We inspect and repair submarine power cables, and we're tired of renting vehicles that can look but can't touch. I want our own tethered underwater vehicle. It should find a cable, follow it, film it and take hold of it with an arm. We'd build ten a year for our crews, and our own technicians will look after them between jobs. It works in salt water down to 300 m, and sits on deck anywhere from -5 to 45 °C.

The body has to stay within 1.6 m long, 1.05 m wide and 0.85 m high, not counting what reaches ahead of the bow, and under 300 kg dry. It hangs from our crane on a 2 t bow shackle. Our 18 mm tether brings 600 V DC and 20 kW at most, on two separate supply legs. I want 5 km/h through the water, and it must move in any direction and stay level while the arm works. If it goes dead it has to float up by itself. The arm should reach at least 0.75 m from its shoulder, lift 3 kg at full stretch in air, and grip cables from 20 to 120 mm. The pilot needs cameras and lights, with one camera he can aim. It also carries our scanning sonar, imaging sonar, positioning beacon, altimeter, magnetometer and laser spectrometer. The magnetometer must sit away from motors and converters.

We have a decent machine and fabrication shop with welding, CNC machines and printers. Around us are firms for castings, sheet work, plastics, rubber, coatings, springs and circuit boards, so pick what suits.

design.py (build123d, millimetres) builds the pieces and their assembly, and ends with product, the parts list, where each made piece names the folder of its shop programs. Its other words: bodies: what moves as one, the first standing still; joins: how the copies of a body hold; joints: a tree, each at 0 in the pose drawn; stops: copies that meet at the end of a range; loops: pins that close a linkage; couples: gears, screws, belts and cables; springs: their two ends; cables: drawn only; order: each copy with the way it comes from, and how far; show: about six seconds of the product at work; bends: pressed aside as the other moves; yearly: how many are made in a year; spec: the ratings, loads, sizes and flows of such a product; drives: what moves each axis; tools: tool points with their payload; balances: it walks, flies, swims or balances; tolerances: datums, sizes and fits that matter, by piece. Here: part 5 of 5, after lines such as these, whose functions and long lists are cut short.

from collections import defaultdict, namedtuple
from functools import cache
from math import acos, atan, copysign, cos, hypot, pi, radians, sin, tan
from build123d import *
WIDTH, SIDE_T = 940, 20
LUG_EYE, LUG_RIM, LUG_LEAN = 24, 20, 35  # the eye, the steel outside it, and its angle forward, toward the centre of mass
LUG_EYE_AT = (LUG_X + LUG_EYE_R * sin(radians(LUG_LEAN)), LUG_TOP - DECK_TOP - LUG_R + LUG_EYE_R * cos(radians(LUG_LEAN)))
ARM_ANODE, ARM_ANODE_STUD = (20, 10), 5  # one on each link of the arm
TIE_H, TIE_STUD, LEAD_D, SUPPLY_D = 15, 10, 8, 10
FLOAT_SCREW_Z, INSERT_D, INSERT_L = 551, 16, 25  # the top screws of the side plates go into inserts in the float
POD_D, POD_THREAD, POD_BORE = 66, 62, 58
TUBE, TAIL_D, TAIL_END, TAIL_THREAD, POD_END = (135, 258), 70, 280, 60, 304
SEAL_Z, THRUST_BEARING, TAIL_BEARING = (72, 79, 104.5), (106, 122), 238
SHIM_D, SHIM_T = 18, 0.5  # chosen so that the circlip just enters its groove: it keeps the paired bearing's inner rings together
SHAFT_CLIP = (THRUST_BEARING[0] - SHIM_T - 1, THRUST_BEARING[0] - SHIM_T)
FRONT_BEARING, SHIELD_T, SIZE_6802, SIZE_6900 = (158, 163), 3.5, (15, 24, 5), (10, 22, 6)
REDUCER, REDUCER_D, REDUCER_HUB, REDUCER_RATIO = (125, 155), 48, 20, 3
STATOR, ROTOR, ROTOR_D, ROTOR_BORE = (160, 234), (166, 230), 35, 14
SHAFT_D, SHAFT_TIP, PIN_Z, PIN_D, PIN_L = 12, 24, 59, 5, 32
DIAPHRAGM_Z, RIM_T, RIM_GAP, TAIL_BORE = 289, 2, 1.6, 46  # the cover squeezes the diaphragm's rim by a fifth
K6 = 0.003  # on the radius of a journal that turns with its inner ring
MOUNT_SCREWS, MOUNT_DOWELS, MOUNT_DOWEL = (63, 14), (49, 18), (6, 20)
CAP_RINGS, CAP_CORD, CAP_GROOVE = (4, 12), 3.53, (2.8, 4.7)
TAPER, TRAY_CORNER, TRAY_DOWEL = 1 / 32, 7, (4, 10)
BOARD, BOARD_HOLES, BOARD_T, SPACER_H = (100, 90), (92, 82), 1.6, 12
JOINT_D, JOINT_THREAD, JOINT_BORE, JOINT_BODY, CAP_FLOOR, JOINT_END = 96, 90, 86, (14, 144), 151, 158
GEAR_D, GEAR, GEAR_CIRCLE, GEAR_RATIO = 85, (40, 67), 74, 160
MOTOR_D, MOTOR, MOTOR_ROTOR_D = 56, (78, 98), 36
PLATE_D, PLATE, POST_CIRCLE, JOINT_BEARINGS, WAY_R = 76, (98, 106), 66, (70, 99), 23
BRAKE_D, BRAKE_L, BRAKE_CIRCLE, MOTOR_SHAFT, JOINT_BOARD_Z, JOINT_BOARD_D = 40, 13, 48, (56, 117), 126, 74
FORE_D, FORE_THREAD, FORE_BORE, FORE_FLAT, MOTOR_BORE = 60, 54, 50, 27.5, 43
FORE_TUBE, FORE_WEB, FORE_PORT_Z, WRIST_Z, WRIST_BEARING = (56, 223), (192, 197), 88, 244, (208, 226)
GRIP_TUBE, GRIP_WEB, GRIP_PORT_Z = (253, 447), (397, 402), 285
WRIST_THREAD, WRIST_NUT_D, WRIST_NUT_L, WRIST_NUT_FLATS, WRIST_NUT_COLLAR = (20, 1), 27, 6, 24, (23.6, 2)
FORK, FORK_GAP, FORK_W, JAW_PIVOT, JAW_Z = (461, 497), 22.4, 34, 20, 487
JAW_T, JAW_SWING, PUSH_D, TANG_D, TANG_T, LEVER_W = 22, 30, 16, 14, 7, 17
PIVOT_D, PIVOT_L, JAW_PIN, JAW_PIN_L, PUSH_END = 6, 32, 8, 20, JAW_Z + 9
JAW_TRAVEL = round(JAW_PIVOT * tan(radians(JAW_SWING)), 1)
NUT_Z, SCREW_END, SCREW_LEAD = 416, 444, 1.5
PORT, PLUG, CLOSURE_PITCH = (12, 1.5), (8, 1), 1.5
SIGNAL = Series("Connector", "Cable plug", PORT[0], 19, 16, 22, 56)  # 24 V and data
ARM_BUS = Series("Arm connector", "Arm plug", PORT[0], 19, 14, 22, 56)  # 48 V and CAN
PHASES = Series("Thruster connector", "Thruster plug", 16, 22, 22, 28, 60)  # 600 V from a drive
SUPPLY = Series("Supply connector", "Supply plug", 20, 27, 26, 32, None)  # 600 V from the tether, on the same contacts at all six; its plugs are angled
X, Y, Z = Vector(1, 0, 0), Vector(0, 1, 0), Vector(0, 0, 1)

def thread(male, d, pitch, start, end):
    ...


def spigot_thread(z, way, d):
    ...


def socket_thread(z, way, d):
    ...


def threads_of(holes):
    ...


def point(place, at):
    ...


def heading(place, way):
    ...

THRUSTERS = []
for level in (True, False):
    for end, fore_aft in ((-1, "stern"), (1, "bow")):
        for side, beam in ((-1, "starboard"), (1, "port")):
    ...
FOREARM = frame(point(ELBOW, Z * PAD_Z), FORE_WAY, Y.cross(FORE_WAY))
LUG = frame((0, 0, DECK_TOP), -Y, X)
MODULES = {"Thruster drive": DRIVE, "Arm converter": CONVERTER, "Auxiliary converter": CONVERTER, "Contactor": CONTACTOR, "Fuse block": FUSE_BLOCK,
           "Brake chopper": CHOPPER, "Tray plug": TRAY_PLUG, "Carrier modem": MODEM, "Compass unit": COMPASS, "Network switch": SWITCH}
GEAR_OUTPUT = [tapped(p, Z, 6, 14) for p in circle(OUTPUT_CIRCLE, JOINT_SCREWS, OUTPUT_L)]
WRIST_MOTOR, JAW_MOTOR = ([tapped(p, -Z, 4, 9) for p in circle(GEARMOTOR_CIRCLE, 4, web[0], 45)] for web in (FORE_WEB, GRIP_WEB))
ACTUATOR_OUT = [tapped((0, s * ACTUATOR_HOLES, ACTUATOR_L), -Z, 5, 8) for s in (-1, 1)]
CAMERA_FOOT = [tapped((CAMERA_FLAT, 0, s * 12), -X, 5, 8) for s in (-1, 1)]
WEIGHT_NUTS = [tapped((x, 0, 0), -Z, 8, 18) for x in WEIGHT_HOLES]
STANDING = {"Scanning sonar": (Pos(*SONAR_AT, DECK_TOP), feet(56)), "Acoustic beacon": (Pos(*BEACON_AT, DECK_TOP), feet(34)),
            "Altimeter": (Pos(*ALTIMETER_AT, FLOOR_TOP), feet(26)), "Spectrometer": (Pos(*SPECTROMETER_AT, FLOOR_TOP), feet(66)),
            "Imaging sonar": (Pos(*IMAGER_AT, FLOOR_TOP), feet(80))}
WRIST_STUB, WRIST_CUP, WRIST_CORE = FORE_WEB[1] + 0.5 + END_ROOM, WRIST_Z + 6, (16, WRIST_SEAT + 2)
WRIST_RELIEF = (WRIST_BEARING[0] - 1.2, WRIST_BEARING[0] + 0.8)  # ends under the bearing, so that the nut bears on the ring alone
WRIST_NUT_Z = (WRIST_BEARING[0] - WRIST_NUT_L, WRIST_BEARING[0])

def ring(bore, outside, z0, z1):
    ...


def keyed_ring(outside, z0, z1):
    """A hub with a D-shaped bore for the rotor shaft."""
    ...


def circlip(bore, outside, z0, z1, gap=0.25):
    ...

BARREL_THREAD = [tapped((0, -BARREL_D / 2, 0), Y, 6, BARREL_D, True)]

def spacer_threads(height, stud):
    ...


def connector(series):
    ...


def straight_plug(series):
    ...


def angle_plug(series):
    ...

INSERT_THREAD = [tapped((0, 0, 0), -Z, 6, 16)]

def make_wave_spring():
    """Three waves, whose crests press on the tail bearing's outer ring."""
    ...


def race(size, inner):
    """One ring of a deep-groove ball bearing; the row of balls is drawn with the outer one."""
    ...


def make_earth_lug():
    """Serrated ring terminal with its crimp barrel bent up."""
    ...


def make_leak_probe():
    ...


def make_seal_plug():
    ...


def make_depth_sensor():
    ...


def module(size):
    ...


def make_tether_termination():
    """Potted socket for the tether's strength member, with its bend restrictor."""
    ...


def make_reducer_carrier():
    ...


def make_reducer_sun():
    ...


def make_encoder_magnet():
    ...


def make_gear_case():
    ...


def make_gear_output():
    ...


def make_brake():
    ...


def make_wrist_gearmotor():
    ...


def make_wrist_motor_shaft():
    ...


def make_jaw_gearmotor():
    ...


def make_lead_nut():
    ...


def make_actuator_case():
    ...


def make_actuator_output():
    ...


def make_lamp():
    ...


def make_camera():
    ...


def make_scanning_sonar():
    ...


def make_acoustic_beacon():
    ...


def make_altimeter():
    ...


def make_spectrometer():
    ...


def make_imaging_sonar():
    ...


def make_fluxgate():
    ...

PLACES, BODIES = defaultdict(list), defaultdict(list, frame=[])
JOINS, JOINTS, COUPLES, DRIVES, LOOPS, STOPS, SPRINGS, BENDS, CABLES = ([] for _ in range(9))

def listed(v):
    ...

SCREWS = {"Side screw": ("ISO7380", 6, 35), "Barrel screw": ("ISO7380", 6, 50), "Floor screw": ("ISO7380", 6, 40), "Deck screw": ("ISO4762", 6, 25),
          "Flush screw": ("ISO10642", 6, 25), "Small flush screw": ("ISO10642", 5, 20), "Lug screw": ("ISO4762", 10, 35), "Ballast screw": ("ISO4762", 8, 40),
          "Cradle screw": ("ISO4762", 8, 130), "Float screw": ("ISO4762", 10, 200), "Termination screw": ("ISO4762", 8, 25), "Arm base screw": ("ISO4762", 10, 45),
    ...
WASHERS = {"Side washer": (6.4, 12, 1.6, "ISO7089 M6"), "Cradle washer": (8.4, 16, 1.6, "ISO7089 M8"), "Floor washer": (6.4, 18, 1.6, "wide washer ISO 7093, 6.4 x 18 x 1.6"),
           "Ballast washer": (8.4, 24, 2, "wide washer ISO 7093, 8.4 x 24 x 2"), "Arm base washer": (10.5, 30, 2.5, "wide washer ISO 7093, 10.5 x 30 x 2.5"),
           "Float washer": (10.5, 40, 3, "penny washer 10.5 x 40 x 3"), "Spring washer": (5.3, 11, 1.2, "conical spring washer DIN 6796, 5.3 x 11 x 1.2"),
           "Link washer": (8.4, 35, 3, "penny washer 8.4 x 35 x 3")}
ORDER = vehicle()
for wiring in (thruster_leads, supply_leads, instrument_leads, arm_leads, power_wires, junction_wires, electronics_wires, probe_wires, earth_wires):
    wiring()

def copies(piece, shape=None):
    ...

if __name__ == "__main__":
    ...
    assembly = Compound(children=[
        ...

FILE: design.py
        *copies("Shaft circlip", circlip(11.5, 15.6, *SHAFT_CLIP)),  # Shaft circlip
        *copies("Bearing shim", ring(SHAFT_D + 0.1, SHIM_D, SHAFT_CLIP[1], THRUST_BEARING[0])),  # Bearing shim
        *copies("Bore circlip", circlip(24.5, 29.4, THRUST_BEARING[1], THRUST_BEARING[1] + 1.2)),  # Bore circlip
        *copies("Wrist bore circlip", circlip(32, 39, WRIST_BEARING[0] - 1.5, WRIST_BEARING[0])),  # Wrist bore circlip
        *copies("Stem clip", circlip(6, 12, 0, 0.7, 0.9)),  # Stem clip
        *copies("Thrust bearing outer ring", ring(18.4, 28, 0, 16)),  # Thrust bearing outer ring
        *copies("Thrust bearing inner ring", ring(12, 18.2, 0, 16)),  # Thrust bearing inner ring
        *copies("Front bearing outer ring", race(SIZE_6802, False)),  # Front bearing outer ring
        *copies("Front bearing inner ring", race(SIZE_6802, True)),  # Front bearing inner ring
        *copies("Wave spring", make_wave_spring()),  # Wave spring
        *copies("Tail bearing outer ring", race(SIZE_6900, False)),  # Tail bearing outer ring
        *copies("Tail bearing inner ring", race(SIZE_6900, True)),  # Tail bearing inner ring
        *copies("Rotor bearing outer ring", ring(13.1, 19, 0, 5)),  # Rotor bearing outer ring
        *copies("Rotor bearing inner ring", ring(10, 12.9, 0, 5)),  # Rotor bearing inner ring
        *copies("Wrist bearing outer ring", ring(26.2, 37, 0, 18)),  # Wrist bearing outer ring
        *copies("Wrist bearing inner ring", ring(20, 26, 0, 18)),  # Wrist bearing inner ring
        *copies("Thruster stator", ring(ROTOR_D + 1.2, POD_BORE - 0.05, *STATOR)),  # Thruster stator
        *copies("Thruster rotor", ring(ROTOR_BORE, ROTOR_D, *ROTOR)),  # Thruster rotor
        *copies("Reducer case", ring(REDUCER_HUB + 0.2, REDUCER_D - 0.05, *REDUCER)),  # Reducer case
        *copies("Reducer carrier", make_reducer_carrier()),  # Reducer carrier
        *copies("Reducer sun", make_reducer_sun()),  # Reducer sun
        *copies("Joint stator", ring(MOTOR_ROTOR_D + 1, MOTOR_D - 0.05, MOTOR[0], MOTOR[1] - 1)),  # Joint stator
        *copies("Joint rotor", ring(12, MOTOR_ROTOR_D, MOTOR[0] + 2, MOTOR[1] - 3)),  # Joint rotor
        *copies("Gear case", make_gear_case()),  # Gear case
        *copies("Gear output", make_gear_output()),  # Gear output
        *copies("Wave generator", keyed_ring(53.6, MOTOR_SHAFT[0], GEAR[1] - 1)),  # Wave generator
        *copies("Brake", make_brake()),  # Brake
        *copies("Brake disc", keyed_ring(30, PLATE[1] + 2, PLATE[1] + BRAKE_L - 3.2)),  # Brake disc
        *copies("Encoder magnet", make_encoder_magnet()),  # Encoder magnet
        *copies("Wrist gearmotor", make_wrist_gearmotor()),  # Wrist gearmotor
        *copies("Wrist motor shaft", make_wrist_motor_shaft()),  # Wrist motor shaft
        *copies("Jaw gearmotor", make_jaw_gearmotor()),  # Jaw gearmotor
        *copies("Lead screw", ring(0, 8, GRIP_WEB[0] - 14.9, SCREW_END)),  # Lead screw
        *copies("Lead nut", make_lead_nut()),  # Lead nut
        *copies("Actuator case", make_actuator_case()),  # Actuator case
        *copies("Actuator output", make_actuator_output()),  # Actuator output
        *copies("Connector", connector(SIGNAL)),  # Connector
        *copies("Cable plug", straight_plug(SIGNAL)),  # Cable plug
        *copies("Arm connector", connector(ARM_BUS)),  # Arm connector
        *copies("Arm plug", straight_plug(ARM_BUS)),  # Arm plug
        *copies("Angle plug", angle_plug(ARM_BUS)),  # Angle plug
        *copies("Thruster connector", connector(PHASES)),  # Thruster connector
        *copies("Thruster plug", straight_plug(PHASES)),  # Thruster plug
        *copies("Supply connector", connector(SUPPLY)),  # Supply connector
        *copies("Supply plug", angle_plug(SUPPLY)),  # Supply plug
        *copies("Earth lug", make_earth_lug()),  # Earth lug
        *copies("Leak probe", make_leak_probe()),  # Leak probe
        *copies("Seal plug", make_seal_plug()),  # Seal plug
        *copies("Depth sensor", make_depth_sensor()),  # Depth sensor
        *copies("Tether termination", make_tether_termination()),  # Tether termination
        *copies("Thruster drive", module(MODULES["Thruster drive"])),  # Thruster drive
        *copies("Arm converter", module(MODULES["Arm converter"])),  # Arm converter
        *copies("Auxiliary converter", module(MODULES["Auxiliary converter"])),  # Auxiliary converter
        *copies("Contactor", module(MODULES["Contactor"])),  # Contactor
        *copies("Fuse block", module(MODULES["Fuse block"])),  # Fuse block
        *copies("Brake chopper", module(MODULES["Brake chopper"])),  # Brake chopper
        *copies("Tray plug", module(MODULES["Tray plug"])),  # Tray plug
        *copies("Carrier modem", module(MODULES["Carrier modem"])),  # Carrier modem
        *copies("Compass unit", module(MODULES["Compass unit"])),  # Compass unit
        *copies("Network switch", module(MODULES["Network switch"])),  # Network switch
        *copies("Lamp", make_lamp()),  # Lamp
        *copies("Lamp window", ring(0, 54, 0, 6)),  # Lamp window
        *copies("Camera", make_camera()),  # Camera
        *copies("Camera window", ring(0, 54, 0, 6)),  # Camera window
        *copies("Scanning sonar", make_scanning_sonar()),  # Scanning sonar
        *copies("Acoustic beacon", make_acoustic_beacon()),  # Acoustic beacon
        *copies("Altimeter", make_altimeter()),  # Altimeter
        *copies("Spectrometer", make_spectrometer()),  # Spectrometer
        *copies("Imaging sonar", make_imaging_sonar()),  # Imaging sonar
        *copies("Fluxgate", make_fluxgate()),  # Fluxgate
    ])

BLACK, ANODISED, STEEL, YELLOW = "#17181a plastic", "black anodised", "stainless steel", "#e8c210 paint"


def made(name, material, finish, *threads):
    return {name: {"folder": name.lower().replace(" ", "_").replace("-", "_"), "material": material, "finish": finish, **({"threads": list(threads)} if threads else {})}}


def bought(name, what, finish, material=None, grams=None, threads=None, **more):
    extras = {"material": material, "grams": grams, "threads": threads}
    return {name: {"bought": what, "finish": finish, **{k: v for k, v in extras.items() if v}, **more}}


def rings(name, what, grams=(None, None)):
    return {**bought(name + " outer ring", what, "steel", grams=grams[0]), **bought(name + " inner ring", what, "steel", grams=grams[1])}


def wet_mate(series, rating, grams, **kinds):
    """A bulkhead connector, and its straight or angled plugs."""
    sleeve = lambda male: thread(male, series.nose, PORT[1], Z * 10, Z * 20)
    entries = bought(series.connector, f"wet-mate bulkhead connector M{series.stud} x {PORT[1]} with O-ring, shell {series.nose}, {rating}, keyed", ANODISED, AL, grams,
                     [thread(True, series.stud, PORT[1], (0, 0, 0), Z * -10), sleeve(True)])
    for kind, name in kinds.items():
        entries |= bought(name, f"wet-mate {kind} cable plug with locking sleeve, shell {series.nose}, {rating}, keyed", "#2a1517 plastic", POM, grams + 5, [sleeve(False)])
    return entries


AL, SS, POM = "aluminium 6061-T6", "stainless steel 316", "acetal (POM)"
GEAR_UNIT = f"strain wave reducer size 25, {GEAR_RATIO}:1, flat type, with crossed-roller bearing"
THRUSTER_MOTOR = "frameless brushless motor 58 x 74, 600 V, 2.7 N m at 6900 rpm, 1950 W, with Hall sensors, oil-proof"
THRUSTER_GEAR = f"planetary gearbox {REDUCER_D} mm, {REDUCER_RATIO}:1, 12 N m, with hexagon hubs, for an oil bath"
JOINT_MOTOR = "frameless brushless motor 56 x 20, 48 V, 0.7 N m, with Hall sensors"
WRIST_DRIVE = "brushless servo motor 42 mm with 113:1 gearhead, 48 V, 10 N m, with absolute encoder and CAN driver"
JAW_DRIVE = "linear actuator: servo motor 42 mm with gearhead and thrust bearing, self-locking lead screw Tr8x1.5 and nut, 48 V 60 W, with encoder and CAN driver"
ACTUATOR = "subsea worm actuator 24 V, 6 N m, 80:1, with absolute encoder and driver, 500 m"
BRAKE, FACE_SEAL = "spring-applied brake 0.6 N m, 48 V", "mechanical face seal 12 mm, carbon on silicon carbide, with spring"
LAMP, CAMERA = "subsea LED lamp 24 V 30 W, 500 m", "subsea wide-angle HD camera 24 V 5 W, 500 m"
PIECES = [
    made("Side plate", "HDPE", BLACK), made("Bottom frame", "HDPE", BLACK), made("Deck", AL, ANODISED), made("Deck rail", SS, STEEL), made("Deck cleat", SS, STEEL),
    made("Lift beam", AL, ANODISED), made("Lifting lug", SS, "#25282a paint"), made("Tie rod", SS, STEEL), made("Stay lug", SS, STEEL), made("Sensor boom", POM, BLACK),
    # For 300 m the float is closed-cell SAN subsea foam of 0.21, which crushes at 45 bar and takes up no water under its paint.
    made("Port float", "foam", YELLOW), made("Starboard float", "foam", YELLOW), made("Float spine", "foam", YELLOW), made("Bumper", "rubber EPDM", "black rubber"),
    made("Duct", "PA6-GF30", "#232426 plastic"), made("Guard", SS, "#25282a paint"), made("Right-hand propeller", "PA12", "#55504a plastic"),
    made("Left-hand propeller", "PA12", "#55504a plastic"), made("Propeller cone", POM, BLACK), made("Propeller shaft", SS, STEEL),
    made("Pod nose", AL, ANODISED, spigot_thread(TUBE[0], 1, POD_THREAD)),
    made("Pod tube", AL, ANODISED, socket_thread(TUBE[0], 1, POD_THREAD), socket_thread(TUBE[1], -1, POD_THREAD)),
    made("Pod tail", AL, ANODISED, spigot_thread(TUBE[1], -1, POD_THREAD), thread(True, TAIL_THREAD, CLOSURE_PITCH, Z * (TAIL_END + 3), Z * DIAPHRAGM_Z)),
    made("Pod cover", AL, ANODISED, thread(False, TAIL_THREAD, CLOSURE_PITCH, Z * TAIL_END, Z * (DIAPHRAGM_Z - 2))),
    made("Plunger", POM, BLACK), made("Plunger spring", "stainless steel 304", STEEL),
    made("Pod clamp", AL, ANODISED), made("Hanger", AL, ANODISED), made("Cant plate", AL, ANODISED),
    made("Long tube", AL, ANODISED), made("Short tube", AL, ANODISED), made("Port cap", AL, ANODISED), made("Base cap", AL, ANODISED),
    made("Power tray", AL, "aluminium"), made("Junction tray", AL, "aluminium"), made("Electronics tray", AL, "aluminium"), made("Cradle", "HDPE", BLACK), made("Cradle cap", "HDPE", BLACK),
    made("Control board", "FR4", "green plastic"), made("Dimmer board", "FR4", "green plastic"), made("Joint board", "FR4", "green plastic"),
    made("Joint housing", AL, ANODISED, socket_thread(JOINT_BODY[0], 1, JOINT_THREAD), socket_thread(JOINT_BODY[1], -1, JOINT_THREAD)),
    made("Joint front cap", AL, ANODISED, spigot_thread(JOINT_BODY[0], 1, JOINT_THREAD)), made("Joint rear cap", AL, ANODISED, spigot_thread(JOINT_BODY[1], -1, JOINT_THREAD)),
    made("Output hub", SS, STEEL), made("Rotor shaft", "stainless steel 303", STEEL), made("Bearing plate", AL, "aluminium"),
    made("Arm bracket", AL, ANODISED), made("Turret", AL, ANODISED), made("Upper arm", AL, ANODISED),
    made("Forearm root", AL, ANODISED, spigot_thread(FORE_TUBE[0], 1, FORE_THREAD)),
    made("Forearm tube", AL, ANODISED, socket_thread(FORE_TUBE[0], 1, FORE_THREAD), socket_thread(FORE_TUBE[1], -1, FORE_THREAD)),
    made("Wrist nose", AL, ANODISED, spigot_thread(FORE_TUBE[1], -1, FORE_THREAD)),
    made("Wrist shaft", SS, STEEL, spigot_thread(GRIP_TUBE[0], 1, FORE_THREAD), thread(True, *WRIST_THREAD, Z * WRIST_STUB, Z * WRIST_RELIEF[0])),
    made("Gripper tube", AL, ANODISED, socket_thread(GRIP_TUBE[0], 1, FORE_THREAD), socket_thread(GRIP_TUBE[1], -1, FORE_THREAD)),
    made("Gripper head", AL, ANODISED, spigot_thread(GRIP_TUBE[1], -1, FORE_THREAD)), made("Push rod", SS, STEEL, thread(False, 12, 1, Z * (NUT_Z + 10), Z * (NUT_Z + 20))),
    made("Jaw", AL, ANODISED), made("Long clamp", AL, ANODISED), made("Short clamp", AL, ANODISED), made("Bow block", POM, BLACK), made("Pan yoke", AL, ANODISED), made("Tilt arm", AL, ANODISED),
    made("Motor shaft", SS, STEEL), made("Tray angle", AL, "aluminium"), made("Encoder rod", SS, STEEL), made("Arm post", AL, ANODISED),
    made("Motor shield", AL, "aluminium"), made("Tray wedge", AL, "aluminium"), made("Upright tube", AL, ANODISED), made("Power cap", AL, ANODISED), made("Junction cap", AL, ANODISED),
    made("Wrist nut", "stainless steel 303", STEEL, thread(False, *WRIST_THREAD, *(Z * z for z in WRIST_NUT_Z))),
    *[bought(name, f"{standard} M{m}x{length}", STEEL, SS) for name, (standard, m, length) in SCREWS.items()],
    bought("Guard nut", "ISO10511 M3", STEEL, SS), bought("Bumper screw", "TAPPING 4.8x45", STEEL, SS), bought("Lock nut", "ISO7040 M8", STEEL, SS),
    bought("Float nut", "ISO7040 M10", STEEL, SS), bought("Cable tie", "stand-off cable tie mount with M5 stud, and its tie", BLACK, "PA6", 3, [thread(True, 5, 0.8, (0, 0, 0), Z * -TIE_STUD)]),
    bought("Supply tie", "stand-off cable tie mount with M5 stud, and its tie for a 10 mm cable", BLACK, "PA6", 3, [thread(True, 5, 0.8, (0, 0, 0), Z * -TIE_STUD)]),
    *[bought(name, f"ISO2338 {d}x{length}", STEEL, SS) for name, (d, length) in (("Mount dowel", MOUNT_DOWEL), ("Tray dowel", TRAY_DOWEL))],
    bought("Float insert", f"bond-in threaded insert M6, {INSERT_D} x {INSERT_L}, A4", STEEL, SS, threads=threads_of(INSERT_THREAD)),
    bought("Barrel nut", "barrel nut M6, 10 x 20, A4", STEEL, SS, threads=threads_of(BARREL_THREAD)),
    *[bought(name, row[3], STEEL, SS) for name, row in WASHERS.items()], bought("Grommet", "rubber bush 4 x 6 x 8", "black rubber", "rubber NBR"),
    bought("Sealing washer", "bonded sealing washer M6", STEEL, SS), bought("Sealing washer lip", "bonded sealing washer M6", "black rubber", "rubber NBR"),
    bought("Drive pin", f"ISO2338 {PIN_D}x{PIN_L}", STEEL, SS), bought("Jaw pivot", f"dowel pin {PIVOT_D} x {PIVOT_L} with one knurled end, A4", STEEL, SS),
    bought("Jaw pin", f"centre-grooved pin ISO 8742, {JAW_PIN} x {JAW_PIN_L}, A4", STEEL, SS), bought("Stay", "rigging screw M8 with swaged rod and eyes, A4", STEEL, SS),
    bought("Board spacer", f"hexagon spacer M3 x {SPACER_H}, male-female", "brass", "brass C360", threads=spacer_threads(SPACER_H, 6)),
    bought("Joint spacer", f"hexagon spacer M3 x {JOINT_BOARD_Z - PLATE[1]}, male-female", "brass", "brass C360", threads=spacer_threads(JOINT_BOARD_Z - PLATE[1], 14)),
    bought("Ballast weight", "coated lead trim weight 4.3 kg with M8 inserts", "#26282a paint", "lead", 4300, threads_of(WEIGHT_NUTS)), bought("Anode", "zinc button anode 50 mm", "zinc", "zinc"),
    bought("Arm anode", "zinc button anode 20 mm with M5 stud", "zinc", "zinc", threads=[thread(True, 5, 0.8, (0, 0, 0), Z * -ARM_ANODE_STUD)]),
    *[bought(name, f"ORING {bore}x{cord}", "black rubber", "rubber NBR") for name, bore, cord in
      [("Pod O-ring", POD_BORE - 3, 2), ("Joint O-ring", JOINT_BORE - 3, 2), ("Forearm O-ring", FORE_BORE - 3, 2), ("Rod O-ring", PUSH_D, 2), ("Cap O-ring", 144, CAP_CORD)]],
    bought("Output seal", "high-pressure rotary lip seal 30 x 42 x 6, NBR with PTFE lip, 50 bar", "black rubber", "rubber NBR"), bought("Wrist seal", "high-pressure rotary lip seal 24 x 35 x 7, NBR with PTFE lip, 50 bar", "black rubber", "rubber NBR"),
    bought("Diaphragm", "rolling diaphragm 46 bore, 54 rim, NBR", "black rubber", "rubber NBR"),
    bought("Face seal cup", FACE_SEAL, "black rubber", "rubber NBR", 1), bought("Face seal seat", FACE_SEAL, "grey plastic", "ceramic", 6), bought("Face seal bellows", FACE_SEAL, "black rubber", "rubber NBR", 14),
    *[bought(name, what, STEEL, "stainless spring steel 301", flexible=True) for name, what in
      [("Shaft circlip", "circlip DIN 471 12 x 1"), ("Bore circlip", "circlip DIN 472 28 x 1.2"), ("Wrist bore circlip", "circlip DIN 472 37 x 1.5")]],
    bought("Stem clip", "DIN6799 6", STEEL, SS), bought("Bearing shim", f"shim ring DIN 988, {SHAFT_D} x {SHIM_D} x {SHIM_T}, made up in steps of 0.05", STEEL, SS),
    rings("Thrust bearing", "paired angular-contact ball bearing 7001 DB, 12 x 28 x 16", (32, 14)), rings("Tail bearing", "BEARING 6900"), rings("Front bearing", "BEARING 6802"),
    bought("Wave spring", "bearing preload wave washer 16 x 21.6 x 0.25, 2.3 high when free, 40 N at 1.6", STEEL, "stainless spring steel 301", flexible=True),
    rings("Rotor bearing", "BEARING 6800"), rings("Wrist bearing", "paired angular-contact ball bearing 71904 DB, 25 deg, 20 x 37 x 18", (46, 26)),
    bought("Thruster stator", THRUSTER_MOTOR, "copper", "steel", 860), bought("Thruster rotor", THRUSTER_MOTOR, "steel", "steel", 390),
    bought("Reducer case", THRUSTER_GEAR, "steel", "steel", 245), bought("Reducer carrier", THRUSTER_GEAR, "steel", "steel"), bought("Reducer sun", THRUSTER_GEAR, "steel", "steel"),
    bought("Joint stator", JOINT_MOTOR, "copper", "steel", 160), bought("Joint rotor", JOINT_MOTOR, "steel", "steel", 100),
    bought("Gear case", GEAR_UNIT, "steel", "steel", 560), bought("Gear output", GEAR_UNIT, "steel", "steel", 470, threads_of(GEAR_OUTPUT)), bought("Wave generator", GEAR_UNIT, "steel", "steel", 130),
    bought("Brake", BRAKE, "blackened steel", "steel", 85), bought("Brake disc", BRAKE, "steel", "steel", 25), bought("Encoder magnet", "diametral encoder magnet 6 x 2.5 in a holder for a 3 mm shaft", "steel", "steel", 2),
    bought("Wrist gearmotor", WRIST_DRIVE, "steel", "steel", 620, threads_of(WRIST_MOTOR)), bought("Wrist motor shaft", WRIST_DRIVE, "steel", "steel", 22),
    bought("Jaw gearmotor", JAW_DRIVE, "steel", "steel", 640, threads_of(JAW_MOTOR)), bought("Lead screw", JAW_DRIVE, "steel", "steel", 22),
    bought("Lead nut", JAW_DRIVE, "bronze", "phosphor bronze", 22, [thread(True, 12, 1, Z * (NUT_Z + 10), Z * (NUT_Z + 18))]),
    bought("Actuator case", ACTUATOR, ANODISED, AL, 520), bought("Actuator output", ACTUATOR, STEEL, SS, 130, threads_of(ACTUATOR_OUT)),
    wet_mate(SIGNAL, "12 contacts, 300 V 5 A", 25, straight=SIGNAL.plug), wet_mate(ARM_BUS, "4 contacts, 300 V 10 A", 25, straight=ARM_BUS.plug, angled="Angle plug"),
    wet_mate(PHASES, "4 power and 5 signal contacts, 1000 V 10 A", 40, straight=PHASES.plug), wet_mate(SUPPLY, "5 power and 2 signal contacts, 1000 V 25 A", 60, angled=SUPPLY.plug),
    bought("Earth lug", "serrated ring terminal M3, tinned", "zinc", "brass C360"), bought("Leak probe", "self-adhesive sponge leak probe with two leads", "white plastic", "FR4", 1),
    bought("Seal plug", "vent and fill plug M8 x 1 with O-ring", STEEL, SS, threads=[thread(True, *PLUG, (0, 0, 0), Z * -8)]),
    bought("Depth sensor", "depth and temperature sensor 50 bar, M12 x 1.5 with O-ring", STEEL, SS, 45, [thread(True, *PORT, (0, 0, 0), Z * -10)]),
    bought("Tether termination", "potted tether termination 18 mm, 20 kN, with bend restrictor", "#25282a paint", SS, 450),
    bought("Thruster drive", "brushless servo drive module 800 V 6 A with CAN", "grey plastic", AL, 130),
    bought("Arm converter", "isolated DC converter 600 V to 48 V, 350 W, current-limited", "aluminium", AL, 380), bought("Auxiliary converter", "isolated DC converter 600 V to 24 V, two current-limited outputs of 10 A", "aluminium", AL, 380),
    bought("Contactor", "sealed DC contactor 900 V 50 A with precharge, coil 24 V", BLACK, "PBT-GF30", 380),
    bought("Fuse block", "DC link block 800 V: two supply diodes with current monitors, eleven fuses, film capacitor 100 uF, CAN terminals", "grey plastic", "PBT-GF30", 330),
    bought("Brake chopper", "brake chopper with its resistor, switching at 700 V, 100 W mean and 6 kW peak", "aluminium", AL, 220),
    bought("Tray plug", "keyed mixed-contact plug and socket, 1000 V, 20 A a power contact", "grey plastic", "PBT-GF30", 60),
    bought("Carrier modem", "power-line carrier modem with 800 V 40 A coupler and powered data ports, 24 V 8 W", "aluminium", AL, 260),
    bought("Compass unit", "compass and attitude sensor, 24 V 1 W", "orange paint", AL, 60), bought("Network switch", "Ethernet switch, 5 ports, 24 V 2 W", "aluminium", AL, 90),
    bought("Lamp", LAMP, ANODISED, AL, 560), bought("Lamp window", LAMP, "white plastic", "glass", 34),
    bought("Camera", CAMERA, ANODISED, AL, 620, threads_of(CAMERA_FOOT)), bought("Camera window", CAMERA, "clear", "glass", 34),
    *[bought(name, what, finish, AL, grams, threads_of(STANDING[name][1])) for name, what, finish, grams in
      [("Scanning sonar", "scanning imaging sonar 24 V 10 W, 500 m", BLACK, 2600), ("Acoustic beacon", "USBL transponder 24 V 5 W, 500 m", "#2c3032 plastic", 1000),
       ("Altimeter", "acoustic altimeter 24 V 2 W, 500 m", ANODISED, 330), ("Spectrometer", "subsea laser spectrometer with confocal probe, 24 V 60 W", ANODISED, 2700),
       ("Imaging sonar", "multibeam imaging sonar 24 V 25 W, 500 m", BLACK, 1500)]],
    bought("Fluxgate", "three-axis fluxgate magnetometer 24 V 1 W, 500 m", BLACK, POM, 70),
]
# A journal is drawn in the middle of k6.
BEARING_SEATS = [("Propeller shaft", "js6", [(SHAFT_D / 2 + K6, 0, sum(THRUST_BEARING) / 2)]), ("Pod nose", "H7", [(0, 0, sum(THRUST_BEARING) / 2)]),
                 ("Motor shaft", "js6", [(7.5 + K6, 0, sum(FRONT_BEARING) / 2), (5 + K6, 0, TAIL_BEARING + 3)]), ("Motor shield", "H7", [(0, 0, sum(FRONT_BEARING) / 2)]),
                 ("Pod tail", "H7", [(0, 0, TAIL_BEARING + 3)]), ("Rotor shaft", "js6", [(0, 5 + K6, z + 2) for z in JOINT_BEARINGS]),
                 ("Joint housing", "H7", [(0, 0, JOINT_BEARINGS[0] + 2)]), ("Bearing plate", "H7", [(0, 0, JOINT_BEARINGS[1] + 2)]),
                 ("Wrist shaft", "js6", [(10 + K6, 0, sum(WRIST_BEARING) / 2)]), ("Wrist nose", "H7", [(0, 0, sum(WRIST_BEARING) / 2)])]
SPIN = lambda level, upright: {t.name: t.hand * (level if t.level else upright) for t in THRUSTERS}

product = {
    "name": "Submarine cable inspection ROV",
    "yearly": 10,
    "pieces": {name: entry for piece in PIECES for name, entry in piece.items()},
    "bodies": dict(BODIES), "joins": JOINS, "joints": JOINTS, "couples": COUPLES, "loops": LOOPS, "drives": DRIVES, "stops": STOPS, "springs": SPRINGS, "bends": BENDS,
    "tools": [{"on": "Gripper head-1", "at": listed(point(FOREARM, Z * (JAW_Z + 55))), "payload_kg": 3}],
    "balances": True,  # it swims
    "tolerances": {piece: {"features": [{"at": list(at), "size": size} for at in spots_on]} for piece, size, spots_on in BEARING_SEATS},
    # Rails:
    #   600 V DC, 32 A with all thrusters at full power, insulation-monitored at the surface. It comes down the tether in two legs, each on its own cores
    #     and its own 20 A fuse, through the modem's coupler in the junction housing to the diodes of the link block in the power housing.
    #     The block reports each leg's current, and the controller holds the thrusters down so that neither passes 18 A. Each leg has an earth core.
    #     Ahead of the contactor: the auxiliary converter. Behind it, each on its own fuse: the arm converter, eight thruster drives (3.7 A, 6 A peak)
    #     and the brake chopper, which holds the link at 700 V when propellers are stopped or reversed (35 J each).
    #     Each drive feeds one stator and reads its Hall sensors through that thruster's lead.
    #   48 V, 7 A: arm converter, arm cable. It runs through the three joint boards (motor 4 A peak, brake 0.15 A) to the wrist and jaw gearmotors,
    #     which carry their own drivers and encoders. A joint board commutates by its motor's Hall sensors and reads the hub's absolute angle.
    #   24 V, two outputs of 10 A: auxiliary converter. One feeds the control board, and from it compass, switch, scanning sonar, beacon, fluxgate,
    #     altimeter and spectrometer. The other runs back through the supply cables to the dimmer board (five lamps, 1.25 A each) and the modem,
    #     whose ports feed the cameras, the imaging sonar and the pan and tilt actuators.
    #   CAN runs in the same cables from the control board to drives, link block, joint boards, actuators and dimmer board; the modem carries data and video.
    #     Altimeter and fluxgate answer the control board on RS-485; scanning sonar, beacon, spectrometer and modem take four ports of the switch.
    # Connectors: shell 26 for the 600 V supply, 22 for a thruster's phases, 14 for 48 V and 16 for 24 V and data. No plug mates with another shell.
    #   On the boards, only plugs whose pins are alike (leak probes, lamps, a joint's bus) share a series and pin count.
    # Stop: the button at the surface opens the tether's supply, and the brakes close. The control board drives the contactor's coil,
    #   and drops it when the link falls silent or one of the three housings leaks; a leak also has the surface open the supply.
    "cables": CABLES,
    "order": ORDER,
    "show": [{"light": True, "move": {**SPIN(360, 720), "pan": 40, "tilt": -30}, "seconds": 1.2},
             {"move": {**SPIN(900, 1260), "slew": 40, "shoulder": 5, "elbow": -20, "wrist": 90, "grip": JAW_TRAVEL, "pan": -20}, "seconds": 1.6},
             {"move": {**SPIN(1260, 1620), "shoulder": -28, "elbow": 30, "wrist": 0, "tilt": -45}, "seconds": 1.2},
             {"move": {**SPIN(1620, 1980), "grip": -6}, "seconds": 0.8},
             {"move": {**SPIN(2160, 2880), "slew": 65, "shoulder": 5, "elbow": 30, "wrist": -90, "pan": 30, "tilt": 15}, "seconds": 1.6}],
    "spec": {"size": [None, WIDTH, None], "grams": 265000, "depth_m": 300, "volts": 600, "watts": 20000, "ip": 68, "use": "outdoor, wet, salt water", "celsius": [-5, 45],
             "work": [{"drive": "grip", "by": "motor", "out": "lower jaw", "travel": 2 * JAW_SWING, "newtons": 23000, "rated": 2500}],
             # Twice the weight with its payload on the eye, and the full thrust on a level and an upright pod
             "loads": [{"on": "Lifting lug-1", "newtons": 5800, "way": listed(Z), "at": listed(point(LUG, (*LUG_EYE_AT, 0)) + Z * LUG_EYE / 2)},
                       *[{"on": f"Pod tube-{k}", "newtons": 580, "way": listed(heading(at, Z)), "at": listed(point(at, Z * TUBE[0]))}
                         for k, at in ((1, PLACES["Pod tube"][0]), (8, PLACES["Pod tube"][7]))]]},
}
